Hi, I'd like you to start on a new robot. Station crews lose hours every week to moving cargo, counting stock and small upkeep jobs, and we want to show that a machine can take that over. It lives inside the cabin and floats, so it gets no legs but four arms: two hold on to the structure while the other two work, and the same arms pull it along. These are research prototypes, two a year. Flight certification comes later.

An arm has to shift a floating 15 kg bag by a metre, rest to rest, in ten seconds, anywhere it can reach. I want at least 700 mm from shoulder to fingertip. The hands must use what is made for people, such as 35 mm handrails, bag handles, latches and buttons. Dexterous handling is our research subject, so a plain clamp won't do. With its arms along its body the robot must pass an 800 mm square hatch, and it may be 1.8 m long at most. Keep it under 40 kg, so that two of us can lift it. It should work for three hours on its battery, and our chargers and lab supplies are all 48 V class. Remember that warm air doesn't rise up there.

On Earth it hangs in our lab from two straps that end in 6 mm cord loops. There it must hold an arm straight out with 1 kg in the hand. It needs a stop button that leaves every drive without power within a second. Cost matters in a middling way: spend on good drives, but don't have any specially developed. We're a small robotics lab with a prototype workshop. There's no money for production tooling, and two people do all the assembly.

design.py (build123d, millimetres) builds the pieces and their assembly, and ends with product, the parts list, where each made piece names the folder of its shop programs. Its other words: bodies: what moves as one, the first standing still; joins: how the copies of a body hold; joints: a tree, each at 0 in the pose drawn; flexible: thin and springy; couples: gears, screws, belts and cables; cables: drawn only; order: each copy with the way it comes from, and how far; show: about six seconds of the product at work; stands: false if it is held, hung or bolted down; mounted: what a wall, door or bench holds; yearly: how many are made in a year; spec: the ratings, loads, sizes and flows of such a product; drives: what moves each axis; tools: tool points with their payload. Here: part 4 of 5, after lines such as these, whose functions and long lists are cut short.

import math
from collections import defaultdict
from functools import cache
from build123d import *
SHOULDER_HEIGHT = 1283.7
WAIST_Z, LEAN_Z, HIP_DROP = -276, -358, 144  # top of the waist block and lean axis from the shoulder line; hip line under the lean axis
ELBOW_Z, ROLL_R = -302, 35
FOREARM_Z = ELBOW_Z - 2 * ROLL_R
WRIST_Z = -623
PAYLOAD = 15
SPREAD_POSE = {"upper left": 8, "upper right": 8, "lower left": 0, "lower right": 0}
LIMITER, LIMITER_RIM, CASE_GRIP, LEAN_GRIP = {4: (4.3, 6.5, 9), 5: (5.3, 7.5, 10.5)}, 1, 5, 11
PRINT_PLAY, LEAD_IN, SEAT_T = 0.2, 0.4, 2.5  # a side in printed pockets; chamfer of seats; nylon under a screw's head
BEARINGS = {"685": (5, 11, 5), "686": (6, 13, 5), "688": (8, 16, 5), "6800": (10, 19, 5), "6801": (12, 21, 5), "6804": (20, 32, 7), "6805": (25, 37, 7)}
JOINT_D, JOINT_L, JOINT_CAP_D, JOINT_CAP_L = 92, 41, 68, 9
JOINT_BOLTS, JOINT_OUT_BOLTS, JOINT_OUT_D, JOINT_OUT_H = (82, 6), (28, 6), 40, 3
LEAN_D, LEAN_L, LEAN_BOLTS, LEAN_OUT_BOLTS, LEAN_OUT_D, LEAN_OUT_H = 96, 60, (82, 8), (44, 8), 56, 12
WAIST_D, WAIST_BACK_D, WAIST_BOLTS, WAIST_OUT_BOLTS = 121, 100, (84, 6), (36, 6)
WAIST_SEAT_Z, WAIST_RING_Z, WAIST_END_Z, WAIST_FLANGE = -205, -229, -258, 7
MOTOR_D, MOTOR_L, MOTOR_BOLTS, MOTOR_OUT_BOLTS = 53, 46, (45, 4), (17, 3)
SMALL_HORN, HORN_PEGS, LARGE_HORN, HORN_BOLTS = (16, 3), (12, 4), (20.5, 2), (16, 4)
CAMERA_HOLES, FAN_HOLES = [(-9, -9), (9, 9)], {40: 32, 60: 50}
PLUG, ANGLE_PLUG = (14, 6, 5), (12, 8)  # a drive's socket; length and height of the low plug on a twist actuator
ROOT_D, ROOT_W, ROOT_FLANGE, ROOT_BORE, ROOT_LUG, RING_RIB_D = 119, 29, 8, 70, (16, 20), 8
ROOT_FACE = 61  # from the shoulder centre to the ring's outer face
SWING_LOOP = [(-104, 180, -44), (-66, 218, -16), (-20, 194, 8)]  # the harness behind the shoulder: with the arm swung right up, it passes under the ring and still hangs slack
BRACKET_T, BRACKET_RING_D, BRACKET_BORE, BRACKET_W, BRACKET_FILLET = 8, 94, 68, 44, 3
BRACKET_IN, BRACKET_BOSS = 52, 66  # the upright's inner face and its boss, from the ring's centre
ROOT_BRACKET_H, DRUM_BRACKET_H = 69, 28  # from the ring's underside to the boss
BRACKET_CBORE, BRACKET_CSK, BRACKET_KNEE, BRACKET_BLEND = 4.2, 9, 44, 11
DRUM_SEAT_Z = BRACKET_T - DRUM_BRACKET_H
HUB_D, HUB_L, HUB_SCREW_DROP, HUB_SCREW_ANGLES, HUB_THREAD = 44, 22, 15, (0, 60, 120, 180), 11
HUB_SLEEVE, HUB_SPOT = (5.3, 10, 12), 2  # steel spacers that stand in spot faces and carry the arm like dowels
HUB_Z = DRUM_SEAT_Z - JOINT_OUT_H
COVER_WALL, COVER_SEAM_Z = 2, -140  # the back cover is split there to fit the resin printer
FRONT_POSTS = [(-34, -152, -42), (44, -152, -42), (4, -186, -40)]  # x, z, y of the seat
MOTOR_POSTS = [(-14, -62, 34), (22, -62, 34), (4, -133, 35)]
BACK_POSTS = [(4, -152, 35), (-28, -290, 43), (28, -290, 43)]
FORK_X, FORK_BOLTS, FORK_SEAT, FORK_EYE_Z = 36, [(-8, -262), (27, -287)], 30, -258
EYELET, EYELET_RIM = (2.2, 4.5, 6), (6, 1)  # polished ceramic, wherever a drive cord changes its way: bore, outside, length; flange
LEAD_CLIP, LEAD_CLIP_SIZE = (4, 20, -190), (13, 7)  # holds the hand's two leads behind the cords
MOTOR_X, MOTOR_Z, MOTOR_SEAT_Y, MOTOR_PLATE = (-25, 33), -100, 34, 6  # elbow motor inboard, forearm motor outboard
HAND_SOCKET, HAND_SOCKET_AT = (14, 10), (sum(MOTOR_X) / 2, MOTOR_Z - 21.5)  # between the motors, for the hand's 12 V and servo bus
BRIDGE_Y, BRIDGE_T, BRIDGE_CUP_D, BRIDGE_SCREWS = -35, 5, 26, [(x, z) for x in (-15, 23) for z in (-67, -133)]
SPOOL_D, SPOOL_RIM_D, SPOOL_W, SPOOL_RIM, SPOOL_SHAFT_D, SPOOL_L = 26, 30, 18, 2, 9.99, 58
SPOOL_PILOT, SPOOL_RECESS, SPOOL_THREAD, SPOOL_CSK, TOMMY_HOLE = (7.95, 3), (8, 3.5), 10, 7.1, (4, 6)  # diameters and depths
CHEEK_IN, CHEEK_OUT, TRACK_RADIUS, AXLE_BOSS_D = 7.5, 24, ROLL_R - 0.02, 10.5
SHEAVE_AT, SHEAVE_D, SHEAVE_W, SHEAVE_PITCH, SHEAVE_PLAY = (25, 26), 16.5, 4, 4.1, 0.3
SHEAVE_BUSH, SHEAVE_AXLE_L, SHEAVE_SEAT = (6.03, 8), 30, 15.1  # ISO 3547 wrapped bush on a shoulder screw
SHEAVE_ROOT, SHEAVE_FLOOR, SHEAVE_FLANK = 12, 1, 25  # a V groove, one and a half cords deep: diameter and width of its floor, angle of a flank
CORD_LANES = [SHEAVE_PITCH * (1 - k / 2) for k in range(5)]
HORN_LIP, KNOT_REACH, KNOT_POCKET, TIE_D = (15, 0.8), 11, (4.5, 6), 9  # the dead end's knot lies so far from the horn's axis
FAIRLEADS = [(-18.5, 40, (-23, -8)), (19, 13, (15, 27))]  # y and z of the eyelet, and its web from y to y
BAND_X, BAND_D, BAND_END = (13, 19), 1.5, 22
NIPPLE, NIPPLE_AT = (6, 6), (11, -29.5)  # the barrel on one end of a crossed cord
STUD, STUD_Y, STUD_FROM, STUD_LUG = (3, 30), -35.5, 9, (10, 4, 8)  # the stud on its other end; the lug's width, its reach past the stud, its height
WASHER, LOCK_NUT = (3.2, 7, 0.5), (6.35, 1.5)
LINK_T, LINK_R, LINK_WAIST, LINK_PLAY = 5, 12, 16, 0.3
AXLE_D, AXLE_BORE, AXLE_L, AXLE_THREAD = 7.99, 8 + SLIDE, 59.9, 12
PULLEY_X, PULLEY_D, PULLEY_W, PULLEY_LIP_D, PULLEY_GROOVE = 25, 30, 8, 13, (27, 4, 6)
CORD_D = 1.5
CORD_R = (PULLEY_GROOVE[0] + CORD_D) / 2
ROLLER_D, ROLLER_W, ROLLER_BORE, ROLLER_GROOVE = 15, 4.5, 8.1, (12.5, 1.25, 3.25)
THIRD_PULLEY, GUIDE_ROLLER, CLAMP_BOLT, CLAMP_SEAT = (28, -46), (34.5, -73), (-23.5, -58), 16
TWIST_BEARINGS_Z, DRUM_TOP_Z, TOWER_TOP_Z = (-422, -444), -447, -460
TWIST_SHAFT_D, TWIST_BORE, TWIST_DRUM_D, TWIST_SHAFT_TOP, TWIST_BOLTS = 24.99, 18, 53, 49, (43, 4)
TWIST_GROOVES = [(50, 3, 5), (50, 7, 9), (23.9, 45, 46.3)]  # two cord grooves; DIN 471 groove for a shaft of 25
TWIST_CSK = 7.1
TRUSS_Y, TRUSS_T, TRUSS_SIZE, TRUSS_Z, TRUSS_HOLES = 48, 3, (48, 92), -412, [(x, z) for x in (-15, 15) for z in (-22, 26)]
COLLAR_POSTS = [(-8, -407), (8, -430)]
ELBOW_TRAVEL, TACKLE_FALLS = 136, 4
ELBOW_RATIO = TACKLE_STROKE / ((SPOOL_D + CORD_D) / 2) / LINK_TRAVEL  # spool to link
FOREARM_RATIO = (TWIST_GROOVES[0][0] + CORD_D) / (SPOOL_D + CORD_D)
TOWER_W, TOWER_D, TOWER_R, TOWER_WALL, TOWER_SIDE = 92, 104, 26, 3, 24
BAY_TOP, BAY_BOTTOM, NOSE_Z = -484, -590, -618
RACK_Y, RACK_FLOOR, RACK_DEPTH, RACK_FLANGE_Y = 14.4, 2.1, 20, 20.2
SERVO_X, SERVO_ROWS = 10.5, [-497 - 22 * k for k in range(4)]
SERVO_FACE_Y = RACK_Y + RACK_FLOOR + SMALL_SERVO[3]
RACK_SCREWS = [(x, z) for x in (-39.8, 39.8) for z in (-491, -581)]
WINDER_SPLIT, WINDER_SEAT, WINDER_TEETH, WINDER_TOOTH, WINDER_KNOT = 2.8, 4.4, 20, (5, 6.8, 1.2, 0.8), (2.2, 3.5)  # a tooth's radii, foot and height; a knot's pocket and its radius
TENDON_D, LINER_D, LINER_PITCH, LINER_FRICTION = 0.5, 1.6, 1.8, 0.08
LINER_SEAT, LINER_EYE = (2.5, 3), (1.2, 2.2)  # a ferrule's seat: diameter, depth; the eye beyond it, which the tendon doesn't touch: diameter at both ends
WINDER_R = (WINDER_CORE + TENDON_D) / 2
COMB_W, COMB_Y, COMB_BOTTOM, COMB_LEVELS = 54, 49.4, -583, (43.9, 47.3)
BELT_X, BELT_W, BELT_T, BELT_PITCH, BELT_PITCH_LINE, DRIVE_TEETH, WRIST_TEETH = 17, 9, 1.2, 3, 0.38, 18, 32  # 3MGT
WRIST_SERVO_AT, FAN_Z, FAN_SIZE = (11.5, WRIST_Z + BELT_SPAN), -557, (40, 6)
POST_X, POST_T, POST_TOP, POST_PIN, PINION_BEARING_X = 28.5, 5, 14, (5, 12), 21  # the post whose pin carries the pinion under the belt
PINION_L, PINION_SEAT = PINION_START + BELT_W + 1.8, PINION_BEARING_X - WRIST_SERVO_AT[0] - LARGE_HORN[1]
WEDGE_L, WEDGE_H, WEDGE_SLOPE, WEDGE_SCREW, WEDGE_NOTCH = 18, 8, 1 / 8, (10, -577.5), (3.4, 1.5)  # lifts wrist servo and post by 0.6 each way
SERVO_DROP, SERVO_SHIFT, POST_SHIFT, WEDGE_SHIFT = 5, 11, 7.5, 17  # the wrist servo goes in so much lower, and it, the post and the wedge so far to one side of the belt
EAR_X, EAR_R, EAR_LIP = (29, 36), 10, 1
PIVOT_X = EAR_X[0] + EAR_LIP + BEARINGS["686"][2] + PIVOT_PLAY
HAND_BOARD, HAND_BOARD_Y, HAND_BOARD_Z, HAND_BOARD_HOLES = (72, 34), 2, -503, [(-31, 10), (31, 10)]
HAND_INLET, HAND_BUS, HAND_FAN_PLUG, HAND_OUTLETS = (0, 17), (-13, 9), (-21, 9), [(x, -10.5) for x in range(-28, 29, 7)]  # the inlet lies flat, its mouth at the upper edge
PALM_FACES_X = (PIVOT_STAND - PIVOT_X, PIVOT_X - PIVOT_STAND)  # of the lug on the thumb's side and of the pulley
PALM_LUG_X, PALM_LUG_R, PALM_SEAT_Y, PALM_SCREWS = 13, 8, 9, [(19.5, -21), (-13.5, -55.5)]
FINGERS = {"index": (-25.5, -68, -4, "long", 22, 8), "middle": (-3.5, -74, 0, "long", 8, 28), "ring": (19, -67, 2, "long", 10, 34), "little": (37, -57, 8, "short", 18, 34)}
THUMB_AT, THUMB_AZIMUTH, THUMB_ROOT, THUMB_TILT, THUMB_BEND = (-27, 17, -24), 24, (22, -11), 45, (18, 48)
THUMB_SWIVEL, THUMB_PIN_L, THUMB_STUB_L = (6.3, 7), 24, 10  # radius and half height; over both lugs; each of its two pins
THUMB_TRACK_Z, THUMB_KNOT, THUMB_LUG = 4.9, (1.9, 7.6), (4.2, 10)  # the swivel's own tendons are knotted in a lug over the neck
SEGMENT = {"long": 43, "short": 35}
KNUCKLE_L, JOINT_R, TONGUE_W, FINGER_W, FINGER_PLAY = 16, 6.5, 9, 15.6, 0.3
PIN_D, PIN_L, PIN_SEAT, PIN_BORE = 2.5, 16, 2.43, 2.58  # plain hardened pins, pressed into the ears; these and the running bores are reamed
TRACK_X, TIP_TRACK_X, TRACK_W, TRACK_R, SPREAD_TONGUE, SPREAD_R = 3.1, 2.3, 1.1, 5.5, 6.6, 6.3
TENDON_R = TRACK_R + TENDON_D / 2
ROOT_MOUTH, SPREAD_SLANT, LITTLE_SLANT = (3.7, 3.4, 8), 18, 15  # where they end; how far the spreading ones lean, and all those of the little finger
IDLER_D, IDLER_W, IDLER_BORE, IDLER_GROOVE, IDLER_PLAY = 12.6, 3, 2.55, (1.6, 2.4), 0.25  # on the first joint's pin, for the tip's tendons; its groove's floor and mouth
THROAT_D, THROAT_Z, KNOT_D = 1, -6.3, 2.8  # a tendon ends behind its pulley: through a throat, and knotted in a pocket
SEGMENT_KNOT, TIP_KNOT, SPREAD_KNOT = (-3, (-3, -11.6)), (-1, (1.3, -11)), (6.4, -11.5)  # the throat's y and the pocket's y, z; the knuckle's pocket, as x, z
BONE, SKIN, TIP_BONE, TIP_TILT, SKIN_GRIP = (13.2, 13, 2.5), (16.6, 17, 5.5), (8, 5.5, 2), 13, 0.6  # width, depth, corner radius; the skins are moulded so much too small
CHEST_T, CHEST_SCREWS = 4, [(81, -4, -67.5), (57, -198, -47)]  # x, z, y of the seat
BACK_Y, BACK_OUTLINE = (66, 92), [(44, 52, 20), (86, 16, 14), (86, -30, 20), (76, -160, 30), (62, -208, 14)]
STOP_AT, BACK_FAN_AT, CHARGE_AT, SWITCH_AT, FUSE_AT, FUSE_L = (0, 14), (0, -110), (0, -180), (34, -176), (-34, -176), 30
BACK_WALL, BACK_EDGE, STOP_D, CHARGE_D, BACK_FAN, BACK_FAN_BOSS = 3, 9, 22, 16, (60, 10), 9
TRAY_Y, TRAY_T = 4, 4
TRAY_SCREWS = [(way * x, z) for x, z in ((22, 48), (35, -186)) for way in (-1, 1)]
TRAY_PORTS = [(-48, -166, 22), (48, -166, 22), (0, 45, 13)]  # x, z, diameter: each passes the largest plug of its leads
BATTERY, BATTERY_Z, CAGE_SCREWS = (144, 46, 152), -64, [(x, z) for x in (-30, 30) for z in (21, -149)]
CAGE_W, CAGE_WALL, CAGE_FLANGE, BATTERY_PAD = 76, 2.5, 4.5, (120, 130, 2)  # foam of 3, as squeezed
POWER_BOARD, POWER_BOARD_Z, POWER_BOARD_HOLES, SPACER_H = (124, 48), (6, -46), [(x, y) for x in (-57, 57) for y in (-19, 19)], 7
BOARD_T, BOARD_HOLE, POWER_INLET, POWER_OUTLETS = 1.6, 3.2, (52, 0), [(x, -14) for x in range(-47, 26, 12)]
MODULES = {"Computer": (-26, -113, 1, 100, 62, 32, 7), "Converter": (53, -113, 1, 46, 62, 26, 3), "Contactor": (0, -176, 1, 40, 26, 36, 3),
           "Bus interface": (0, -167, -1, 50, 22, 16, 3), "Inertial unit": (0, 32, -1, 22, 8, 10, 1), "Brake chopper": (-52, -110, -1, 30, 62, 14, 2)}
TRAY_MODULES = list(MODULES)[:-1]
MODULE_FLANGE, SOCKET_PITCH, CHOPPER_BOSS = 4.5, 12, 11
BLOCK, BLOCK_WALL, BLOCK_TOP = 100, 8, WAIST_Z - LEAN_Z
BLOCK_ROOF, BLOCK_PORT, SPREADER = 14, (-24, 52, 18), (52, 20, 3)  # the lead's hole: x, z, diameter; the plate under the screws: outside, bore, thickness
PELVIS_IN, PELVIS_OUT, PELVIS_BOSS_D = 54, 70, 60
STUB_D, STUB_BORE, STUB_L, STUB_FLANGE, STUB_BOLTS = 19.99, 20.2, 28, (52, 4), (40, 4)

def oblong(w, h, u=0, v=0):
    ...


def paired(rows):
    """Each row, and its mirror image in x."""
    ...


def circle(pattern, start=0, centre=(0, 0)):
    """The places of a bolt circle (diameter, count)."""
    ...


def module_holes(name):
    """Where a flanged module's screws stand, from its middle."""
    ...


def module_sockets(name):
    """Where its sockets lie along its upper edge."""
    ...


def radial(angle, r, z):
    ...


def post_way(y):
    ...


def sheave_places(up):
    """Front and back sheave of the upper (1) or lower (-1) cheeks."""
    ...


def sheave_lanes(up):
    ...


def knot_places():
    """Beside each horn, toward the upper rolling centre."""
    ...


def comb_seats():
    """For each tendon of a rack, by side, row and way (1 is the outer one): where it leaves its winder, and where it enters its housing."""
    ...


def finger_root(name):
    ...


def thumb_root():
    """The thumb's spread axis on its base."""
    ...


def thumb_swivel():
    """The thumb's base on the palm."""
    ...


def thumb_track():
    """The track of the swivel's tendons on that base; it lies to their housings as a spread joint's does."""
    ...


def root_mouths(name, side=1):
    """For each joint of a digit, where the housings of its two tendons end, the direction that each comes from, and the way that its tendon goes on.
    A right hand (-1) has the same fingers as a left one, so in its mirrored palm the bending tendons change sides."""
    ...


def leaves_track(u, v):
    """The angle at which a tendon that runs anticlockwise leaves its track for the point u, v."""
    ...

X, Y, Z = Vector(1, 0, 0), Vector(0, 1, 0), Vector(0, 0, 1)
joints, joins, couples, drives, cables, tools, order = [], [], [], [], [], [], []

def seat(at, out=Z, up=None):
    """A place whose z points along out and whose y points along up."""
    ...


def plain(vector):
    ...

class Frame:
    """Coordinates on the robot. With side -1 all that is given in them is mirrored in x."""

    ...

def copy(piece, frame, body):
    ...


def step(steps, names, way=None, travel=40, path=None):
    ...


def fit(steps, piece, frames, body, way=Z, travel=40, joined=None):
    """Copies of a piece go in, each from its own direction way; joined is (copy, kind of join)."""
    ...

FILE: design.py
def pair(steps, pieces, frame, pair_bodies, way=Z, travel=60, path=None, turn=0):
    """The fixed and the moving part of a bought unit; the moving one stands turned by turn."""
    names = [copy(pieces[0], frame, pair_bodies[0]), copy(pieces[1], frame * Rot(0, 0, turn), pair_bodies[1])]
    step(steps, names, frame.way(way) if steps else None, travel, path)
    return names


def bearing(steps, size, frame, outer, inner, way=Z, travel=20):
    """A turning bearing; outer and inner are (body, copy that the ring is pressed to, or None)."""
    names = pair(steps, [f"Bearing {size} outer", f"Bearing {size} inner"], frame, [outer[0], inner[0]], way, travel)
    joins.extend([name, holder, "press"] for name, (_, holder) in zip(names, (outer, inner)) if holder)
    return names


def bring(steps, name, built, way=None, travel=60, path=None):
    """What was built aside goes in as one."""
    first = not steps
    steps.append({"group": name, "steps": built})
    step(steps, ["@" + name], None if first else way, travel, path)


def hinge(name, on, moves, frame, axis, limits=None, at=(0, 0, 0)):
    joint = {"name": name, "type": "hinge", "on": on, "moves": moves, "at": plain(frame.point(at)), "axis": plain(frame.way(axis) * frame.side)}
    joints.append({**joint, "range": list(limits)} if limits else joint)


def drive(joint, by, rated, peak, speed, passes=None):
    entry = {"joint": joint, "by": by, "rated": round(rated, 2), "peak": round(peak, 2), "speed": round(speed), "brake": False}
    drives.append({**entry, "with": passes} if passes else entry)


def on(body, frame, *points):
    """Stations of a cable on one body: (x, y, z), or (x, y, z, direction)."""
    return [(body, frame.point(p[:3]), frame.way(p[3]) if len(p) > 3 else None) for p in points]


def headed(stations):
    """The same stations, each with its direction."""
    out = []
    for before, (body, at, way), after in zip(stations[:1] + stations, stations, stations[1:] + stations[-1:]):
        if way is None:
            way = ((at - before[1]).normalized() if before[1] != at else Vector()) + ((after[1] - at).normalized() if after[1] != at else Vector())
        out.append((body, at, way.normalized()))
    return out


def cable(d, finish, stations):
    cables.append({"d": d, "finish": finish, "through": [[body, [round(v, 2) for v in at], [round(v, 3) for v in way]] for body, at, way in headed(stations)]})


def turning(stations):
    """How far a cable turns on its way, in radians."""
    total, stations = 0, headed(stations)
    for (_, a, u), (_, b, v) in zip(stations, stations[1:]):
        middle = (b - a).normalized() * 6 - u - v
        total += math.radians(u.get_angle(middle) + middle.get_angle(v))
    return total


def wrap(x, centre, r, start, end):
    """Points round a pulley whose axis lies along x; angles count from +y toward +z."""
    count, sense = max(1, math.ceil(abs(end - start) / 70)), math.copysign(1, end - start)
    turns = [math.radians(start + (end - start) * k / count) for k in range(count + 1)]
    return [(x, centre[0] + r * math.cos(t), centre[1] + r * math.sin(t), (0, -sense * math.sin(t), sense * math.cos(t))) for t in turns]


def plug(body, frame, u, depth, v, leaving):
    """The end of a lead in a socket on the back of a drive."""
    return on(body, frame, (u, v, 3 - depth, -Z if leaving else Z))


def joint_plug(body, frame, leaving):
    return plug(body, frame, 8 if leaving else -8, JOINT_L + JOINT_CAP_L, JOINT_CAP_D / 5, leaving)


ACTUATOR, CORD_MOTOR = ("Joint actuator", "Joint actuator output"), ("Cord motor", "Cord motor output")
FINGER_SERVO, LARGE = ("Finger servo", "Finger servo horn"), ("Large servo", "Large servo horn")
JOINT_RATING, CORD_RATING, FINGER_RATING, LARGE_RATING = (18, 48, 120), (2.5, 7, 900), (0.3, 0.92, 390), (1.1, 3, 270)  # N m rated and peak, degrees a second
CORD_EFFICIENCY, IDLER_EFFICIENCY, BELT_EFFICIENCY = 0.75, 0.96, 0.95
FOREARM_LIMIT = 5  # N m that the driver allows the forearm's motor, for the side pulleys' bearings
SLEEVE, RED, CORD, TENDON, SERVO_LEAD = "black rubber", "red rubber", "dark grey plastic", "white plastic", 2.6
HAND_SUPPLY_D, HAND_BUS_D, COIL_LEAD = 4, 2.5, 2
TORSO = Frame(Pos(0, 0, SHOULDER_HEIGHT))
PELVIS = TORSO * Pos(0, 0, LEAN_Z)
TRUNK_JOIN = (22, 52, -70, -Z)


def swing_actuator(steps, limb, root, base, holder, path):
    frame, bolts = root * seat((-ROOT_FACE - ROOT_FLANGE, 0, 0), X, Y), circle(JOINT_BOLTS, 30)
    fit(steps, "Limiter M4x5", frame.spots(bolts), base, joined=(holder, "press"))
    unit = pair(steps, ACTUATOR, frame, [base, f"{limb} root"], path=[root.way(move) * Vector(move).length for move in path])
    fit(steps, "Button screw M4x12", frame.spots(bolts, CASE_GRIP + LIMITER_RIM), base)
    hinge(f"{limb} swing", base, f"{limb} root", root, -X, (-45, 150))
    drive(f"{limb} swing", unit, *JOINT_RATING)
    return frame


def liner_end(body, frame, mouth):
    """The last stations of a housing: through its seat, to the floor."""
    at, back, _ = mouth
    return on(body, frame, (*(at + back * LINER_SEAT[1]), -back), (*at, -back))


def round_joint(parent, child, frame, x, start, end, creep=0):
    """A tendon round a finger joint's pulley; the first half of its turn stays with the parent."""
    points = wrap(x, (0, 0), TENDON_R, start, end)
    points = [(x + creep * k / (len(points) - 1), *station[1:]) for k, station in enumerate(points)]
    return on(parent, frame, *points[:len(points) // 2]) + on(child, frame, *points[len(points) // 2:])

def finger(steps, limb, name, root, parent, holder, size, bend):
    """Knuckle, first segment and tip. Returns, for each joint: its name; for each of its tendons the end of the housing and the way on from there; the joint that they pass."""
    length, label, side = SEGMENT[size], f"{limb} {name}", root.side
    first = root * Pos(0, 0, -KNUCKLE_L) * Rot(bend[0], 0, 0)
    tip = first * Pos(0, 0, -length) * Rot(bend[1], 0, 0)
    links, pin = [f"{label} knuckle", f"{label} segment", f"{label} tip"], "Hardened pin 2.5x16"
    own, end = [], []
    segment = fit(own, f"{size.title()} segment", first, links[1])
    fit(own, f"{size.title()} skin", first, links[1], travel=length + 10, joined=(segment, "press"))
    bone = fit(end, "Fingertip", tip, links[2])
    fit(end, "Tip skin", tip, links[2], (0, math.tan(math.radians(TIP_TILT)), -1), 45, (bone, "press"))
    bring(own, f"{label} tip", end, first.way(-Z), 20)
    fit(own, pin, tip * seat((-PIN_L / 2, 0, 0), X), links[1], travel=20, joined=(segment, "press"))
    # The idler turns freely on its pin
    fit(own, "Tendon idler", first * seat((-IDLER_W / 2, 0, 0), X), links[0], Y, 20)
    knuckle = fit(own, "Knuckle", root, links[0], travel=20)
    fit(own, pin, first * seat((-PIN_L / 2, 0, 0), X), links[0], travel=20, joined=(knuckle, "press"))
    bring(steps, label, own, root.way(-Z), 20)
    fit(steps, pin, root * seat((0, PIN_L / 2, 0), -Y), parent, travel=30, joined=(holder, "press"))
    hinge(f"{label} spread", parent, links[0], root, -Y, (-10, 10))
    hinge(f"{label} first", links[0], links[1], first, X, (-bend[0], (70 if name == "thumb" else 90) - bend[0]))
    hinge(f"{label} second", links[1], links[2], tip, X, (-bend[1], 90 - bend[1]))
    entry = 90 - math.degrees(math.atan2(TENDON_R - ROOT_MOUTH[1], ROOT_MOUTH[2] + KNUCKLE_L))

    def anchored(k, frame, x, way, start, anchor):
        """Round joint k's track, the flexor (1) on the palm's side, and through the throat to the knot."""
        mouth, knot = anchor
        end = -leaves_track(mouth, -THROAT_Z) if way > 0 else leaves_track(mouth, THROAT_Z) + 360
        return round_joint(links[k], links[k + 1], frame, x, 90 - way * start - bend[k], end) + on(links[k + 1], frame, (x, mouth + way / 2, THROAT_Z + 0.4), (x, (5 * mouth + knot[0]) / 6, THROAT_Z - 0.5), (x, *knot))

    routes = {"spread": lambda way: on(links[0], root, (way * TENDON_R, 0, 0, -Z), (way * TENDON_R, 0, -JOINT_R, -Z), (way * SPREAD_KNOT[0], 0, SPREAD_KNOT[1])),
              "first": lambda way: anchored(0, first, side * way * TRACK_X, way, entry, SEGMENT_KNOT),
              "second": lambda way: (round_joint(links[0], links[1], first, -side * way * (TENDON_D + 0.05), 90 - way * entry - bend[0], 90 - way * 450, side * way * TENDON_D)
                                     + anchored(1, tip, -side * way * TIP_TRACK_X, way, 90, TIP_KNOT))}
    passes = {"spread": None, "first": f"{label} spread", "second": f"{label} first"}
    return [(f"{label} {joint}", [(liner_end(parent, root, mouth), routes[joint](way)) for way, mouth in zip((1, -1), mouths)], passes[joint])
            for joint, mouths in root_mouths(name, side).items()]


def hand(limb, wrist, handed):
    """Returns the hand's steps, its palm, and its sixteen tendon-driven joints from the thumb to the little finger."""
    steps, body, thumb = [], f"{limb} hand", f"{limb} thumb base"
    palm = fit(steps, f"{handed} palm", wrist, body)
    fit(steps, "Pivot bush", [wrist * seat((x, 0, 0), -X * x) for x in PALM_FACES_X], body, -Z, joined=(palm, "glue"))
    fingers = [joint for name, (*_, size, first, second) in FINGERS.items() for joint in finger(steps, limb, name, wrist * finger_root(name), body, palm, size, (first, second))]
    fit(steps, f"{handed} palm plate", wrist, body, Y)
    fit(steps, "Tapping screw 2.9x9.5", [wrist * seat((x, PALM_SEAT_Y + SEAT_T, z), Y) for x, z in PALM_SCREWS], body)
    base, own = wrist * thumb_swivel(), []
    swivel = fit(own, "Thumb base", base, thumb)
    digits = finger(own, limb, "thumb", base * thumb_root(), thumb, swivel, "short", THUMB_BEND)
    bring(steps, f"{limb} whole thumb", own, base.way(Y))
    fit(steps, "Hardened pin 2.5x10", [base * seat((0, 0, way * THUMB_PIN_L / 2), -Z * way) for way in (1, -1)], body, -Z, 30, (palm, "press"))
    hinge(f"{limb} thumb turn", body, thumb, base, -Z, (-40, 40))
    ring = lambda angle, way: (*radial(90 - way * (90 - angle), TENDON_R, THUMB_TRACK_Z), radial(90 + way * angle, 1, 0))
    turns = [(on(body, wrist, (-14, way * LINER_PITCH / 2 - 0.5, THUMB_AT[2] + 6, (-4, 0.8, -1.2))) + liner_end(body, base * thumb_track(), mouth),
              on(body, base, ring(-SPREAD_SLANT, way)) + on(thumb, base, ring(leaves_track(*THUMB_KNOT), way), (way * THUMB_KNOT[0], THUMB_KNOT[1], THUMB_TRACK_Z)))
             for way, mouth in zip((1, -1), root_mouths("thumb")["spread"])]

    def throat(column, way):
        """A housing's way from the palm through the swivel, three abreast; the flexors lie below."""
        x, z = column * way * (LINER_D + 0.1), -way * (LINER_D + 0.1) / 2
        return on(body, wrist, (-14, 0.5 + x, THUMB_AT[2] + 1.5 + z, (-4, 0.5, -1))) + on(body, base, (x, -7, z, Y)) + on(thumb, base, (x, 0.5, z, Y))

    digits = [(name, [(throat(column, way) + liner, route) for way, (liner, route) in zip((1, -1), tendons)], passes)
              for column, (name, tendons, passes) in zip((0, -wrist.side, wrist.side), digits)]
    return steps, palm, [(f"{limb} thumb turn", turns, None)] + digits + fingers


def servo_bank(limb, arm, bank, columns):
    """A rack of eight servos on the +y (1) or -y (-1) side of the tower, and their tendons. columns gives four driven joints for each side in x."""
    steps, tower, hand_body = [], f"{limb} tower", f"{limb} hand"
    own, seats = Frame((arm * Rot(0, 0, 90 - 90 * bank)).place()), comb_seats()  # the rack is the same way round on all sides
    rack = fit(steps, "Servo rack", own, tower)
    if bank < 0:
        fit(steps, "Insert M3", arm * seat((WEDGE_SCREW[0], -RACK_Y, WEDGE_SCREW[1]), Y), tower, joined=(rack, "press"))
    frames = {(side, row): arm * seat((side * SERVO_X, bank * SERVO_FACE_Y, z), Y * bank, X * side) for side in columns for row, z in enumerate(SERVO_ROWS)}
    units = {key: pair(steps, FINGER_SERVO, frame, [tower, f"{columns[key[0]][key[1]][0]} winder"], travel=30) for key, frame in frames.items()}
    winders, halves, screws = [], [], []

    def liner(mouth):
        """From the comb through the open wrist, where a rack's housings lie in two layers of eight, into the palm."""
        x, y, z = mouth
        abreast, layer = sorted(other.X for _, other in seats.values() if other.Y == y), COMB_LEVELS.index(y)
        u, v, sag = LINER_PITCH * (abreast.index(x) - 3.5), LINER_PITCH * (layer + 0.5), 2.2 * layer
        slope = Vector((u - x) / 2, -22, -12)
        return (on(tower, own, (x, y, z, -Z), (x, y, COMB_BOTTOM, -Z), (0.75 * x + 0.25 * u, 34, -596 - sag, slope), (0.25 * x + 0.75 * u, 12, -608 - sag, slope), (u, v, NOSE_Z - 2, -Z))
                + on(hand_body, own, (u, v, WRIST_Z - 9, -Z)))

    for (side, row), frame in frames.items():
        joint, tendons, passes = columns[side][row]
        body, turns = f"{joint} winder", []
        winders.append(copy("Tendon winder", frame * Pos(0, 0, SMALL_HORN[1]), body))
        halves.append(copy("Winder half", frame * Pos(0, 0, SMALL_HORN[1]), body))
        screws.append(copy("Cap screw M2x8", frame * Pos(0, 0, SMALL_HORN[1] + WINDER_SEAT), body))
        hinge(body, tower, body, frame, Z)
        for way, (end, route) in zip((1, -1), tendons):  # the outer tendon grips
            leaves, mouth = seats[side * bank * arm.side, row, way]
            housing = headed(liner(mouth) + end)
            (_, first, _), (last_body, last, _) = housing[0], housing[-1]
            ends = [(tower, first, first - own.point(leaves))], [(last_body, last, route[0][1] - last)]  # it runs straight to and from the ferrules' bell mouths
            stations = ends[0] + housing[1:-1] + ends[1]
            cable(LINER_D, "steel", housing)
            cable(TENDON_D, TENDON, on(body, own, tuple(leaves)) + stations + route)
            turns.append(turning(stations))
        # A tendon also moves with each finger joint that it passes, and the controller makes up for that; the couple names only its own joint
        ratio, passed = TENDON_R / WINDER_R, math.exp(-LINER_FRICTION * max(turns)) * (IDLER_EFFICIENCY if joint.endswith("second") else 1)
        couples.append({"follows": body, "drive": joint, "ratio": round(ratio, 2), "cable": True})
        drive(joint, units[side, row], FINGER_RATING[0] * ratio * passed, FINGER_RATING[1] * ratio * passed, FINGER_RATING[2] / ratio, passes)
    for layer in (winders, halves, screws):
        step(steps, layer, arm.way(Y * bank), 15)
    for side in columns:  # each pair of servos has its own outlet and fuse; the lower pairs' leads go through the shelf
        x, z = side * (SERVO_X + 15), HAND_BOARD_Z + HAND_OUTLETS[0][1]
        high, low = (HAND_OUTLETS[k][0] for k in ((-4, -1) if bank > 0 else (-3, -2)))
        end = lambda row, dx, way: (x + side * dx, bank * (RACK_Y + 4), SERVO_ROWS[row], Y * bank * way)
        feed = lambda u, *points: cable(SERVO_LEAD, SLEEVE, on(tower, arm, (side * u, -6, z, -Y), *points))
        # The front rack's feeds are 105 and 160 long. They are plugged with the rack tipped out on its housings, and their slack lies over it, in the tower's dome.
        slack = lambda near, far, level: [(side * near, -27, level, -Y), (side * (near + far) / 2, -27 - (far - near) / 2, level, X * side), (side * far, -27, level, Y)]
        if bank > 0:
            feed(high, (side * 7, -12, z + 10, Z), (side * 9, -8, z + 27), (side * 15, 1, HAND_BOARD_Z + 22, Y), (x - side * 4, 10, SERVO_ROWS[0] + 7), end(0, -2.5, 1))
            feed(low, (side * 32, -9, z - 2), (side * 33, -3, z - 9.5), (side * 30, 7, z - 21), end(2, -2, 1))
        else:
            feed(high, (side * 13, -12.3, z + 9, Z), (side * 11, -12.3, BAY_TOP - 1), *slack(8, 25, BAY_TOP + 5), (side * 23.5, -12, BAY_TOP - 3), end(0, -2.5, 1))
            feed(low, (side * 19, -12.3, z + 9, Z), (side * 16, -11, BAY_TOP + 1), *slack(11, 28, BAY_TOP + 9.5), (side * 30, -12.3, BAY_TOP - 3, -Z), (side * 30, -12.3, z - 14, -Z), end(2, -2, 1))
        for row in (0, 2):
            cable(SERVO_LEAD, SLEEVE, on(tower, arm, end(row, 1, -1), (x, bank * 12.2, SERVO_ROWS[row] - 11, -Z), end(row + 1, 1, 1)))
    return steps


def forearm(limb, arm, handed):
    """The tower with its servos and the hand."""
    steps, body, hand_body = [], f"{limb} tower", f"{limb} hand"
    wrist = arm * Pos(0, 0, WRIST_Z)
    hand_steps, palm, driven = hand(limb, wrist, handed)
    tower = fit(steps, f"{handed} tower", arm, body)
    fit(steps, "Insert M3", arm.spots(circle(TWIST_BOLTS, 45), TOWER_TOP_Z), body, joined=(tower, "press"))
    for way in (1, -1):
        bearing(steps, "686", wrist * seat((way * (EAR_X[0] + EAR_LIP), 0, 0), X * way), (body, tower), (hand_body, None))
    fit(steps, "Hand fan", arm * seat((TOWER_WALL - TOWER_W / 2, 0, FAN_Z), X, Y), body, Y, 80)
    board = arm * seat((0, HAND_BOARD_Y, HAND_BOARD_Z), -Y)
    fit(steps, "Hand board", board, body, travel=60)
    fit(steps, "Tapping screw 2.9x9.5", board.spots(HAND_BOARD_HOLES, BOARD_T), body, travel=60)
    # The endless belt comes up through the beam with the hand. The pinion is pushed into it while it is slack, and lifted; then the post's pin, and last the wedge.
    belt = fit(hand_steps, "Wrist belt", wrist * Pos(BELT_X + BELT_W / 2, 0, 0), body, X)
    bring(steps, f"{limb} hand", hand_steps, arm.way(-Z), 90)
    fit(steps, "Shoulder screw 6x12", [wrist * seat((way * PIVOT_X, 0, 0), X * way) for way in (1, -1)], hand_body)
    servo, own = arm * seat((WRIST_SERVO_AT[0], 0, WRIST_SERVO_AT[1]), X, Z), []
    unit = pair(own, LARGE, servo, [body, f"{limb} wrist pinion"])
    fit(own, "Set screw M2x5", servo.spots(circle(HORN_BOLTS, 45), LARGE_HORN[1] + 3.1), f"{limb} wrist pinion")
    pinion = fit(own, "Wrist pinion", servo * Pos(0, 0, LARGE_HORN[1]), f"{limb} wrist pinion")
    fit(own, "Cap screw M2.5x8", servo * Pos(0, 0, LARGE_HORN[1] + 4), f"{limb} wrist pinion")
    bearing(own, "685", servo * Pos(0, 0, LARGE_HORN[1] + PINION_SEAT), (f"{limb} wrist pinion", pinion), (body, None))
    bring(steps, f"{limb} wrist servo", own, path=[arm.way(-Z) * SERVO_DROP, arm.way(-X) * SERVO_SHIFT, arm.way(-Y) * 70])
    upright, own = servo * Pos(0, 0, POST_X - WRIST_SERVO_AT[0]), []
    post = fit(own, "Pinion post", upright, body)
    fit(own, "Dowel pin 5x12", upright * Pos(0, 0, POST_T - POST_PIN[1]), body, joined=(post, "press"))
    bring(steps, post, own, path=[arm.way(X) * POST_SHIFT, arm.way(-Y) * 70])
    step(steps, [copy("Belt wedge", arm * Pos(WEDGE_SCREW[0], 0, 0), body)], path=[arm.way(-X) * WEDGE_SHIFT, arm.way(-Y) * 70])
    # Through the open front bay the board takes the plugs of its supply and bus, whose bare crimped ends go up through the twist shaft, of fan and wrist servo,
    # and of the rack behind, which goes in first.
    for bank, columns in ((1, {-1: driven[:4], 1: driven[12:]}), (-1, {-1: driven[4:8], 1: driven[8:12]})):
        bring(steps, f"{limb} rack {'behind' if bank > 0 else 'in front'}", servo_bank(limb, arm, bank, columns), arm.way(Y * bank), 50)
        fit(steps, "Tapping screw 2.9x9.5", [arm * seat((x, bank * (RACK_FLANGE_Y + SEAT_T), z), Y * bank) for x, z in RACK_SCREWS], body)
        if bank < 0:
            fit(steps, "Set screw M3x16", arm * seat((WEDGE_SCREW[0], WEDGE_NOTCH[1] - WEDGE_L / 2 - 16, WEDGE_SCREW[1]), -Y), body, travel=50)
        fit(steps, "Palm-side cover" if bank > 0 else f"{handed} back-side cover", arm, body, Y * bank, 50, (tower, "snap"))
    hinge(f"{limb} wrist", body, hand_body, wrist, X, (-55, 55))
    hinge(f"{limb} wrist pinion", body, f"{limb} wrist pinion", servo, Z)
    couples.append({"follows": f"{limb} wrist pinion", "drive": f"{limb} wrist", "between": [pinion, palm], "belt": belt})
    ratio = WRIST_TEETH / DRIVE_TEETH
    drive(f"{limb} wrist", unit, LARGE_RATING[0] * ratio * BELT_EFFICIENCY, LARGE_RATING[1] * ratio * BELT_EFFICIENCY, LARGE_RATING[2] / ratio)
    tools.append({"on": palm, "at": plain(wrist.point(0, 35, -65)), "payload_kg": PAYLOAD})
    cable(SERVO_LEAD, SLEEVE, on(body, arm, (0, -6, HAND_BOARD_Z + HAND_OUTLETS[4][1], -Y), (-12, -12.5, -509), (-32, -11, -510), (-36, -5, -522, -Z), (-33, -1, -537), (-20.5, 0, WRIST_SERVO_AT[1] + 15, X)))  # wrist servo
    for way, colour in ((1, RED), (-1, SLEEVE)):  # fan
        cable(1, colour, on(body, arm, (arm.side * (HAND_FAN_PLUG[0] + way), -5, HAND_BOARD_Z + HAND_FAN_PLUG[1], -Y), (arm.side * -8 - 14, -11, -501 + way), (-36 + way, -8, -512, -Z),
                            (-34 + way, -4, -530, -Z), (-37.5, 1.5 * way, FAN_Z + 19, -X)))
    return steps


def cord_ends(steps, frame, body, up):
    """Two studs with their nuts and two nipples, on one pair of cheeks."""
    (stud_x, nipple_x), (y, z) = BAND_X[::up], NIPPLE_AT
    on_lug = lambda level: [frame * seat((side * stud_x, STUD_Y, up * level), Z * up, Y * up) for side in (1, -1)]
    fit(steps, "Cord nipple", [frame * seat((side * nipple_x - NIPPLE[1] / 2, y, up * z), X, Z) for side in (1, -1)], body, (1, -up, 0), 25)
    fit(steps, "Thin nut M3", on_lug(BAND_END - LOCK_NUT[1]), body, -Y * up, 20)
    step(steps, [copy("Cord stud", at, body) for at in on_lug(STUD_FROM)], path=[frame.way(Z) * up * (BAND_END - STUD_FROM - STUD[1] - 2), frame.way(-Y) * 20])
    fit(steps, "Washer M3", on_lug(BAND_END + STUD_LUG[2]), body)
    fit(steps, "Nut M3", on_lug(BAND_END + STUD_LUG[2] + WASHER[2]), body)


def elbow_end(steps, frame, body, up, axles):
    """Sheaves with their bolts, and axles with their pulleys, on one pair of cheeks. Returns the axles."""
    for (y, z), way in zip(sheave_places(up), (-Y, Y)):
        for lane in sheave_lanes(up):
            own, place = [], frame * seat((lane - SHEAVE_W / 2, y, z), X)
            sheave = fit(own, "Sheave", place, body)
            fit(own, "Sheave bush", place, body, travel=10, joined=(sheave, "press"))
            bring(steps, sheave, own, frame.way(way), 30)
    for screw, level, bolts in [("Shoulder screw 6x30", SHEAVE_SEAT, sheave_places(up))] + [("Cap screw M5x40", CLAMP_SEAT, [CLAMP_BOLT])] * (up < 0):
        fit(steps, "Nut M5", [frame * seat((-level, y, z), -X, Z) for y, z in bolts], body)
        fit(steps, screw, [frame * seat((level, y, z), X) for y, z in bolts], body, travel=55)
    names = fit(steps, "Elbow axle", [frame * seat((-AXLE_L / 2, y, z), X) for y, z in axles], body, travel=70)
    for y, z in axles:
        for side in (1, -1):
            inner = frame * seat((side * PULLEY_X, y, z), X * side)
            if (y, z) == GUIDE_ROLLER:
                fit(steps, "Guide roller", inner * Pos(0, 0, 0.25), body)
            else:
                own = []
                pulley = fit(own, "Side pulley", inner * seat((0, 0, PULLEY_W), -Z), body)
                fit(own, "Bearing 688", inner, body, -Z, joined=(pulley, "press"))
                bring(steps, pulley, own, inner.way(Z), 20)
    fit(steps, "Button screw M5x10", [frame * seat((side * (PULLEY_X + 5), y, z), X * side) for y, z in axles for side in (1, -1)], body, travel=20)
    return names


def upper_arm(limb, arm, handed):
    """The frame with its two cord motors. Returns its steps, and for each motor its two copies and its place."""
    steps, body, found = [], f"{limb} upper arm", []
    frame = fit(steps, f"{handed} arm frame", arm, body)
    for side in (1, -1):
        eyelet = copy("Eyelet", arm * Pos(side * (PULLEY_X + 3), CORD_R, FORK_EYE_Z), body)
        step(steps, [eyelet], path=[arm.way(Z) * 7, arm.way(X * -side) * 20, arm.way(-Z) * 100])
        joins.append([eyelet, frame, "glue"])
    fit(steps, "Hand socket", arm * seat((HAND_SOCKET_AT[0], MOTOR_SEAT_Y, HAND_SOCKET_AT[1]), Y), body, joined=(frame, "snap"))
    own = []
    bridge = fit(own, "Spool bridge", arm * Pos(sum(MOTOR_X) / 2, 0, 0), body)
    for x, name, half in zip(MOTOR_X, ("elbow spool", "forearm spool"), ("Long spool half", "Spool half")):
        motor, turning = arm * seat((x, MOTOR_SEAT_Y, MOTOR_Z), -Y), f"{limb} {name}"
        unit = pair(steps, CORD_MOTOR, motor, [body, turning], -Z)
        fit(steps, "Cap screw M3x12", motor.spots(circle(MOTOR_BOLTS, 45), MOTOR_PLATE), body, travel=90)
        drum = motor * Pos(0, 0, 3)
        fit(steps, "Spool", drum, turning, travel=90)
        fit(steps, "Countersunk screw M3x25", drum.spots(circle(MOTOR_OUT_BOLTS, 90), SPOOL_W - SPOOL_CSK / 2 + 1.12 * 3), turning, travel=90)
        fit(steps, half, drum * Pos(0, 0, SPOOL_W), turning, travel=70)
        fit(steps, "Cap screw M5x45", drum * Pos(0, 0, SPOOL_L), turning, travel=70)
        bearing(own, "6800", drum * seat((0, 0, SPOOL_L), -Z), (body, bridge), (turning, None))
        hinge(turning, body, turning, motor, Z)
        found.append((unit, motor))
    bring(steps, f"{limb} bridge", own, arm.way(-Y), 40)
    fit(steps, "Tapping screw 2.9x9.5", [arm * seat((x, BRIDGE_Y - SEAT_T, z), -Y) for x, z in BRIDGE_SCREWS], body)
    return steps, found


def arm_cords(limb, arm, square):
    """The elbow's two tackles and four crossed cords, and the forearm's two cords."""
    upper, base = f"{limb} upper arm", f"{limb} forearm base"
    spool_r, sheave_r, band_r, roller_r = (SPOOL_D + CORD_D) / 2, (SHEAVE_ROOT + CORD_D) / 2, ROLL_R - CORD_D / 2 - 0.25, (ROLLER_GROOVE[0] + CORD_D) / 2
    off = lambda motor, way, y: (MOTOR_X[motor] + way * spool_r, y, MOTOR_Z)
    first, second, third, fourth, horn = CORD_LANES
    tackles = zip(((1, -13, 0, 6), (-1, 18.5, 19, -174)), FAIRLEADS, sheave_places(1), sheave_places(-1), knot_places())
    for (way, y, meets, leaves), (eye_y, eye_z, _), high, low, (knot_y, knot_z) in tackles:  # flexing in front, straightening behind; the angles at the first sheave and off the horn
        high, low, eye = (high[0], ELBOW_Z + high[1]), (low[0], FOREARM_Z + low[1]), (first, eye_y, ELBOW_Z + eye_z)
        turns = wrap(horn, high, sheave_r, 180, leaves)
        turns = [(horn - 2 * k / (len(turns) - 1), *station[1:]) for k, station in enumerate(turns)]  # it creeps toward the cheek, and is knotted behind that
        cable(CORD_D, CORD, on(f"{limb} elbow spool", arm, off(0, way, y)) + on(upper, square, (*eye, -Z), *wrap(first, high, sheave_r, meets, 0)[not meets:])
              + on(base, square, *wrap(second, low, sheave_r, 0, -180)) + on(upper, square, *wrap(third, high, sheave_r, 180, 0)) + on(base, square, *wrap(fourth, low, sheave_r, 0, -180))
              + on(upper, square, *turns, (-CHEEK_IN - 1, knot_y, ELBOW_Z + knot_z, -X), (KNOT_POCKET[1] - CHEEK_OUT - 2, knot_y, ELBOW_Z + knot_z, -X)))
    ends = [(upper, square * Pos(0, 0, ELBOW_Z)), (base, square * Pos(0, 0, FOREARM_Z) * Rot(0, 180, 0))]
    for side in (1, -1):
        for x, (stud, nipple) in zip(BAND_X, (ends, ends[::-1])):  # from the stud in front of one cheek, through the line where they touch, to the nipple in the other
            cable(BAND_D, "steel", on(*stud, (side * x, STUD_Y, STUD_FROM + 1, -Z), *wrap(side * x, (0, 0), band_r, 185, 255))
                  + on(*nipple, (-side * x, 4.5, 0.7 - band_r), (-side * x, *NIPPLE_AT)))
    pulley, roller = (THIRD_PULLEY[0], FOREARM_Z + THIRD_PULLEY[1]), (GUIDE_ROLLER[0], FOREARM_Z + GUIDE_ROLLER[1])
    for side, y, (root, low, high) in zip((1, -1), (23, 8), TWIST_GROOVES):
        x, r, z = side * (PULLEY_X + 3), (root + CORD_D) / 2, TOWER_TOP_Z + (low + high) / 2
        round_drum = [(*radial(90 - side * angle, r, z), radial(90 - side * (angle + 90), 1, 0)) for angle in (135, 180, 225, 270)]
        cable(CORD_D, CORD, on(f"{limb} forearm spool", arm, off(1, side, y)) + on(upper, arm, (x, CORD_R, FORK_EYE_Z + 1), (x, CORD_R, FORK_EYE_Z - 4, -Z), *wrap(x, (0, ELBOW_Z), CORD_R, 0, -24))
              + on(base, arm, *wrap(x, (0, FOREARM_Z), CORD_R, 156, 243), *wrap(x, pulley, CORD_R, 63, 0), *wrap(x - side * 0.5, roller, roller_r, 0, -90), (side * r, 0, z, -Y))
              + on(f"{limb} tower", arm, *round_drum))


def limb_leads(limb, root, arm, base, frames):
    """The harness from the swing actuator to the hand. Its 48 V pair and CAN are chained from drive to drive. The hand's 12 V pair and servo bus lie in the same sleeves,
    but leave them before each plug and pass the drive by, uncut; their way from the first sleeve to the hand's socket is returned."""
    swing, spread, twist, elbow_motor, forearm_motor = frames
    root_body, drum, upper, link, lower, tower = (f"{limb} {name}" for name in ("root", "drum", "upper arm", "link", "forearm base", "tower"))
    motor_plug = lambda frame, u, leaving: plug(upper, frame, u, MOTOR_L, (MOTOR_D - 3) / 5, leaving)
    out = [(-141, 17, -22), (-142, 27, -47), (-107, 47, -66), (-97, 80, -57), (-106, 118, -45)] if base == "torso" else [(-138, 32, -8), (-124, 72, -8), (-118, 114, -34)]
    to_spread = headed(joint_plug(base, swing, True) + on(base, root, *out) + on(root_body, root, *SWING_LOOP) + joint_plug(root_body, spread, False))
    # At the twist actuator both leads lie low and go round the outside of the bracket's boss, so that the arm spreads past the root bracket without pinching them.
    low_plug = lambda u, way: on(drum, twist, (u, JOINT_CAP_D / 5 + ANGLE_PLUG[0] - PLUG[1] / 2 - 1, -JOINT_L - JOINT_CAP_L - ANGLE_PLUG[1] / 2, way))
    to_twist = headed(joint_plug(root_body, spread, True) + on(root_body, root, (-8, 150, 20), (4, 150, 48))
                      + on(drum, arm, (58, 100, 28), (58, 70, 28), (48, 50, 23), (29, 43, 31)) + low_plug(-8, -Y))
    to_motors = headed(low_plug(8, Y) + on(drum, arm, (6, 50, 33), (28, 53, 29), (50, 58, 14), (62, 80, 0), (58, 130, -20)) + on(upper, arm, (36, 146, -66), (28, 110, -89))
                       + motor_plug(forearm_motor, 8, False))
    for sleeve in (to_spread, to_twist, to_motors):
        cable(7, SLEEVE, sleeve)
    cable(6, SLEEVE, motor_plug(forearm_motor, -8, True) + on(upper, arm, (4, 102, -90, -X)) + motor_plug(elbow_motor, 8, False))
    (clip_x, clip_y, clip_z), (socket_x, socket_z), ways = LEAD_CLIP, HAND_SOCKET_AT, []
    passing = (to_spread[-6:-1] + on(root_body, root, (-14, 158, 26)) + to_twist[2:4] + on(drum, arm, (59, 72, 26), (61, 65, 12)) + to_motors[4:7])
    supply = [(0, -2.3, HAND_BOARD_Z + HAND_INLET[1] + 6, -Z), (0, -2.3, HAND_BOARD_Z + HAND_INLET[1] - 2, -Z)]
    bus = [(arm.side * HAND_BUS[0] / 2, -10, HAND_BOARD_Z + 22), (arm.side * HAND_BUS[0], -6, HAND_BOARD_Z + HAND_BUS[1], Y)]
    for side, d, end in ((arm.side, HAND_SUPPLY_D, supply), (-arm.side, HAND_BUS_D, bus)):  # from that socket on they run behind the cords, and pass the elbow on both sides of the link
        x, lane, pole = side * (LINK_T / 2 + CHEEK_IN) / 2, clip_x + side * 2.2, socket_x + side * 2.2
        ways.append(passing + on(upper, arm, (pole + 14, 126, -102), (pole, 80, socket_z - 2, -Y), (pole, MOTOR_SEAT_Y + 7, socket_z, -Y)))
        cable(d, SLEEVE, on(upper, arm, (pole, MOTOR_SEAT_Y - 4, socket_z, -Y), (lane, clip_y - 3, socket_z - 13, -Z), (lane, clip_y, clip_z, -Z), (x, 7, -235), (x, 7, -262, -Z))
              + on(link, arm, (x, 9, ELBOW_Z, -Z), (x, -9, FOREARM_Z, -Z)) + on(lower, arm, (x * 0.6, 0, -408, -Z)) + on(tower, arm, (x * 0.6, 0, -466, -Z), *end))
    return ways

def whole_arm(limb, root, base, swing):
    """Returns the ways of the hand's supply and bus."""
    side, pose = root.side, SPREAD_POSE[limb]
    handed, arm = "Left" if side > 0 else "Right", root * Rot(0, -pose, 0)
    square = Frame(arm.place())  # the elbow is the same way round in all four arms
    root_body, drum, upper, link, lower, tower = (f"{limb} {name}" for name in ("root", "drum", "upper arm", "link", "forearm base", "tower"))

    bracket = root * seat((0, ROOT_BRACKET_H, 0), -Y, -X)
    fit(order, "Root bracket", bracket, root_body, -Y)
    fit(order, "Countersunk screw M4x20", [bracket * seat((u, BRACKET_IN, v), -Y) for u, v in circle(JOINT_OUT_BOLTS, 0, (0, ROOT_BRACKET_H))], root_body)
    spread = bracket
    drive(f"{limb} spread", pair(order, ACTUATOR, spread, [root_body, drum], -Z, turn=90 + pose), *JOINT_RATING)
    fit(order, "Cap screw M4x10", spread.spots(circle(JOINT_BOLTS, 30), BRACKET_T - BRACKET_CBORE), root_body)
    bracket = arm * Pos(0, 0, -DRUM_BRACKET_H)
    fit(order, "Drum bracket", bracket, drum, -Y)
    fit(order, "Countersunk screw M4x20", [bracket * seat((u, BRACKET_IN, v), -Y) for u, v in circle(JOINT_OUT_BOLTS, 0, (0, DRUM_BRACKET_H))], drum)
    twist = arm * seat((0, 0, DRUM_SEAT_Z), -Z)
    twist_actuator = pair(order, ACTUATOR, twist, [drum, upper], -Z, turn=30)
    drive(f"{limb} twist", twist_actuator, *JOINT_RATING)
    fit(order, "Angle plug", [twist * Pos(u, JOINT_CAP_D / 5, -JOINT_L - JOINT_CAP_L) for u in (-8, 8)], drum, -Z, 20, (twist_actuator[0], "press"))
    fit(order, "Button screw M4x16", twist.spots(circle(JOINT_BOLTS, 30), BRACKET_T), drum)
    hub = arm * Pos(0, 0, HUB_Z)
    fit(order, "Arm hub", hub, upper, -Z)
    fit(order, "Cap screw M4x30", hub.spots(circle(JOINT_OUT_BOLTS, 30), -HUB_L, True), upper)

    steps = []
    bring(steps, f"{limb} forearm", forearm(limb, arm, handed))
    shaft = fit(steps, "Twist shaft", arm * Pos(0, 0, TOWER_TOP_Z), tower)
    fit(steps, "Countersunk screw M3x20", arm.spots(circle(TWIST_BOLTS, 45), DRUM_TOP_Z - TWIST_CSK / 2 + 1.12 * 3), tower, travel=60)
    for z in TWIST_BEARINGS_Z[::-1]:
        bearing(steps, "6805", arm * Pos(0, 0, z), (lower, None), (tower, shaft), travel=45)
    fit(steps, "Circlip", arm * Pos(0, 0, TOWER_TOP_Z + TWIST_GROOVES[2][1]), tower)
    centre = square * Pos(0, 0, FOREARM_Z)
    for way, piece in ((1, "Base screw half"), (-1, "Base nut half")):
        own = []
        half = fit(own, piece, centre, lower)
        fit(own, "Insert M4", [square * seat((x, TRUSS_Y, TRUSS_Z + z), Y) for x, z in TRUSS_HOLES if x * way > 0], lower, joined=(half, "press"))
        bring(steps, half, own, square.way(X * way), 50)
    own = []
    flat = fit(own, "Elbow link", centre * seat((-LINK_T / 2, 0, 0), X, Z), link)
    fit(own, "Link bush", [square * seat((-LINK_T / 2, 0, z), X) for z in (FOREARM_Z, ELBOW_Z)], link, joined=(flat, "press"))
    bring(steps, f"{limb} link", own, square.way(Z), 60)
    elbow_end(steps, centre, lower, -1, [(0, 0), THIRD_PULLEY, GUIDE_ROLLER])
    cord_ends(steps, centre, lower, -1)
    own = []
    knuckle = fit(own, "Elbow knuckle", square * Pos(0, 0, ELBOW_Z), upper)
    fit(own, "Eyelet", [square * Pos(CORD_LANES[0], y, ELBOW_Z + z + EYELET[2] / 2) for y, z, _ in FAIRLEADS], upper, travel=50, joined=(knuckle, "glue"))
    cord_ends(own, square * Pos(0, 0, ELBOW_Z), upper, 1)
    bring(steps, knuckle, own, square.way(Z), 60)
    elbow_end(steps, square * Pos(0, 0, ELBOW_Z), upper, 1, [(0, 0)])
    fit(steps, "Truss plate", square * seat((0, TRUSS_Y, TRUSS_Z), Y, Z), lower)
    fit(steps, "Cap screw M4x10", [square * seat((x, TRUSS_Y + TRUSS_T, TRUSS_Z + z), Y) for x, z in TRUSS_HOLES], lower)
    for way, piece in ((1, "Left collar"), (-1, "Right collar")):
        fit(steps, piece, square, lower, X * way, 60)
        fit(steps, "Tapping screw 2.9x9.5", [square * seat((way * (CHEEK_OUT + SEAT_T), y, z), X * way) for y, z in COLLAR_POSTS], lower)
    frame_steps, ((elbow_unit, elbow_motor), (twist_unit, forearm_motor)) = upper_arm(limb, arm, handed)
    bring(steps, f"{limb} frame", frame_steps, arm.way(Z), 80)
    fit(steps, "Elbow axle", [arm * seat((-AXLE_L / 2, y, z), X) for y, z in FORK_BOLTS], upper, travel=80)
    fit(steps, "Button screw M5x10", [arm * seat((way * FORK_SEAT, y, z), X * way) for y, z in FORK_BOLTS for way in (1, -1)], upper, travel=20)
    for piece, posts in (("front cover", FRONT_POSTS), ("motor cover", MOTOR_POSTS), ("back cover", BACK_POSTS)):
        way = post_way(posts[0][2])
        fit(steps, f"{handed} {piece}", arm, upper, Y * way, 80)
        fit(steps, "Tapping screw 2.9x9.5", [arm * seat((x, y + COVER_WALL * way, z), Y * way) for x, z, y in posts], upper)
    bring(order, f"{limb} arm", steps, arm.way(-Z), 40)
    for angle in HUB_SCREW_ANGLES:
        for piece, r in (("Hub spacer", HUB_D / 2 - HUB_SPOT), ("Button screw M5x20", HUB_D / 2 - HUB_SPOT + HUB_SLEEVE[2])):
            at = hub * seat(radial(angle, r, -HUB_SCREW_DROP), radial(angle, 1, 0))
            round_frame = [arm.way(Z) * 3.5, *[arm.way(-X) * 22] * (angle < 180), Y * -120]  # those on the torso's side come from the front
            step(order, [copy(piece, at, upper)], path=[at.way(Z) * 25.5, *round_frame * (angle > 90)])

    hinge(f"{limb} spread", root_body, drum, root, -Y, (-10 - pose, 120 - pose))
    hinge(f"{limb} twist", drum, upper, arm, Z, (-90, 90))
    # The elbow rolls: the link turns through half of its 136 degrees, and the forearm as far again on the link. Its drive is rated at the link, and with
    # the mean of a ratio that runs from 14.5, straight, to 21 at a right angle
    hinge(f"{limb} elbow", upper, link, arm, -X, (0, ELBOW_TRAVEL / 2), (0, 0, ELBOW_Z))
    hinge(f"{limb} elbow roll", link, lower, arm, -X, None, (0, 0, FOREARM_Z))
    hinge(f"{limb} forearm twist", lower, tower, arm, Z, (-90, 90), (0, 0, TOWER_TOP_Z))
    couples.append({"follows": f"{limb} elbow roll", "drive": f"{limb} elbow", "ratio": 1, "cable": True})
    for joint, pulled, unit, ratio, peak in (("elbow", "elbow roll", elbow_unit, ELBOW_RATIO, CORD_RATING[1]), ("forearm twist", "forearm twist", twist_unit, FOREARM_RATIO, FOREARM_LIMIT)):
        couples.append({"follows": f"{limb} {joint.split()[0]} spool", "drive": f"{limb} {pulled}", "ratio": round(ratio, 2), "cable": True})
        drive(f"{limb} {joint}", unit, CORD_RATING[0] * ratio * CORD_EFFICIENCY, peak * ratio * CORD_EFFICIENCY, CORD_RATING[2] / ratio)
    arm_cords(limb, arm, square)
    return limb_leads(limb, root, arm, base, (swing, spread, twist, elbow_motor, forearm_motor))


def waist_and_pelvis(frame):
    """Returns the places of the two waist actuators and of the lower swing actuators."""
    turn = TORSO * seat((0, 0, WAIST_SEAT_Z), -Z, -Y)
    limiters = [copy("Limiter M5x7", at, "torso") for at in turn.spots(circle(WAIST_BOLTS, 30), 0, True)]
    step(order, limiters, path=[Z * 70, Y * -140])
    joins.extend([name, frame, "press"] for name in limiters)
    drive("waist turn", pair(order, ("Waist actuator", "Waist actuator output"), turn, ["torso", "waist"]), 26, 55, 60)
    step(order, [copy("Cap screw M5x16", at, "torso") for at in turn.spots(circle(WAIST_BOLTS, 30), -WAIST_FLANGE - LIMITER_RIM, True)], path=[Z * 70, Y * -140])
    own, lean = [], PELVIS * seat((0, BLOCK_WALL - BLOCK / 2, 0), -Y)
    box = fit(own, "Waist block", PELVIS, "waist")
    fit(own, "Limiter M4x5", lean.spots(circle(LEAN_BOLTS)), "waist", joined=(box, "press"))
    bearing(own, "6804", PELVIS * seat((0, BLOCK / 2 - BEARINGS["6804"][2], 0), Y), ("waist", box), ("pelvis", None))
    bring(order, "waist block", own, -Z)
    fit(order, "Spreader plate", PELVIS * Pos(0, 0, BLOCK_TOP - BLOCK_ROOF - SPREADER[2]), "waist", -Z, 150)
    fit(order, "Cap screw M5x25", PELVIS.spots(circle(WAIST_OUT_BOLTS), BLOCK_TOP - BLOCK_ROOF - SPREADER[2], True), "waist", travel=150)
    drive("waist lean", pair(order, ("Lean actuator", "Lean actuator output"), lean, ["waist", "pelvis"], path=[Y * (LEAN_OUT_H + 1), Z * -110]), 26, 55, 60)
    fit(order, "Button screw M4x12", lean.spots(circle(LEAN_BOLTS), CASE_GRIP + LIMITER_RIM), "waist")
    own = []
    pelvis = fit(own, "Pelvis", PELVIS, "pelvis")
    stub = PELVIS * seat((0, PELVIS_OUT, 0), -Y)
    fit(own, "Insert M4", stub.spots(circle(STUB_BOLTS, 45), 0, True), "pelvis", joined=(pelvis, "press"))
    fit(own, "Limiter M4x11", lean.spots(circle(LEAN_OUT_BOLTS), LEAN_OUT_H), "pelvis", joined=(pelvis, "press"))
    swings = {limb: swing_actuator(own, limb, ROOTS[limb], "pelvis", pelvis, [(-30, 0, 0), (0, 0, -130)]) for limb in ROOTS if limb.startswith("lower")}
    bring(order, "pelvis", own, -Z, 100)
    fit(order, "Cap screw M4x20", lean.spots(circle(LEAN_OUT_BOLTS), LEAN_OUT_H + LEAN_GRIP + LIMITER_RIM), "pelvis")
    fit(order, "Lean stub", stub, "pelvis", -Z)
    fit(order, "Cap screw M4x10", stub.spots(circle(STUB_BOLTS, 45), -STUB_FLANGE[1], True), "pelvis")
    hinge("waist turn", "torso", "waist", TORSO, Z, (-90, 90), (0, 0, WAIST_Z))
    hinge("waist lean", "waist", "pelvis", PELVIS, Y, (-30, 30))
    return turn, lean, swings


def module_level(name):
    """The y of the face that a module stands on."""
    return TRAY_Y + TRAY_T * (MODULES[name][2] > 0) if name in TRAY_MODULES else BACK_Y[1] - CHOPPER_BOSS


def module_place(name):
    x, z, side = MODULES[name][:3]
    return TORSO * seat((x, module_level(name), z), Y * side)


def module_plug(name, k, leaving, shift=0):
    """The end of a lead in a module's socket; they count from the robot's right."""
    x, z, side, _, h, depth, _ = MODULES[name]
    return (x + module_sockets(name)[k] + shift, module_level(name) + side * (depth - 3), z + h / 2 - 4.5, Y * side * (1 if leaving else -1))


def electronics():
    own, back = [], TRAY_Y + TRAY_T
    tray = fit(own, "Tray", TORSO * seat((0, back, 0), -Y), "torso")
    for x, z, d in TRAY_PORTS:
        fit(own, f"Grommet {d}", TORSO * seat((x, TRAY_Y, z), Y), "torso", travel=10, joined=(tray, "snap"))
    for name in TRAY_MODULES:
        fit(own, name, module_place(name), "torso")
        fit(own, "Cap screw M3x8", module_place(name).spots(module_holes(name), MODULE_FLANGE), "torso")
    for piece, z in zip(("Power board", "Servo power board"), POWER_BOARD_Z):
        board = TORSO * seat((0, back + SPACER_H, z), Y)
        fit(own, "Spacer", board.spots(POWER_BOARD_HOLES, -SPACER_H), "torso")
        fit(own, piece, board, "torso")
        fit(own, "Cap screw M3x12", board.spots(POWER_BOARD_HOLES, BOARD_T), "torso")
    fit(own, "Battery pad", TORSO * seat((0, TRAY_Y, BATTERY_Z), -Y), "torso", joined=(tray, "glue"))
    bring(order, "tray", own, Y, 110)
    fit(order, "Cap screw M4x12", [TORSO * seat((x, back, z), Y) for x, z in TRAY_SCREWS], "torso", travel=80)
    fit(order, "Battery", TORSO * seat((0, TRAY_Y - BATTERY_PAD[2], BATTERY_Z), -Y), "torso", travel=90)
    fit(order, "Battery cage", TORSO, "torso", -Y, 90)
    fit(order, "Cap screw M3x8", [TORSO * seat((x, TRAY_Y - CAGE_FLANGE, z), -Y) for x, z in CAGE_SCREWS], "torso", travel=80)
    own, wall = [], BACK_Y[1]
    fit(own, "Back cover", TORSO, "torso")
    for piece, nut, (x, z) in (("Stop button", "Panel nut M22", STOP_AT), ("Charging socket", "Panel nut M16", CHARGE_AT), ("Main switch", "Panel nut M16", SWITCH_AT),
                               ("Fuse holder", "Panel nut M16", FUSE_AT)):
        fit(own, piece, TORSO * seat((x, wall, z), Y), "torso")
        fit(own, nut, TORSO * seat((x, wall - BACK_WALL, z), -Y), "torso")
    fan = TORSO * seat((BACK_FAN_AT[0], wall - BACK_FAN_BOSS, BACK_FAN_AT[1]), -Y)
    fit(own, "Torso fan", fan, "torso")
    fit(own, "Tapping screw 2.9x16", fan.spots(oblong(FAN_HOLES[BACK_FAN[0]], FAN_HOLES[BACK_FAN[0]]), BACK_FAN[1]), "torso")
    chopper = module_place("Brake chopper")
    fit(own, "Brake chopper", chopper, "torso")
    fit(own, "Tapping screw 2.9x13", chopper.spots(module_holes("Brake chopper"), MODULE_FLANGE), "torso")
    bring(order, "back cover", own, Y)
    fit(order, "Chest plate", TORSO, "torso", -Y)
    fit(order, "Button screw M3x8", [TORSO * seat((x, way * (y - SEAT_T), z), -Y * way) for way in (1, -1) for x, z, y in paired(CHEST_SCREWS)], "torso")
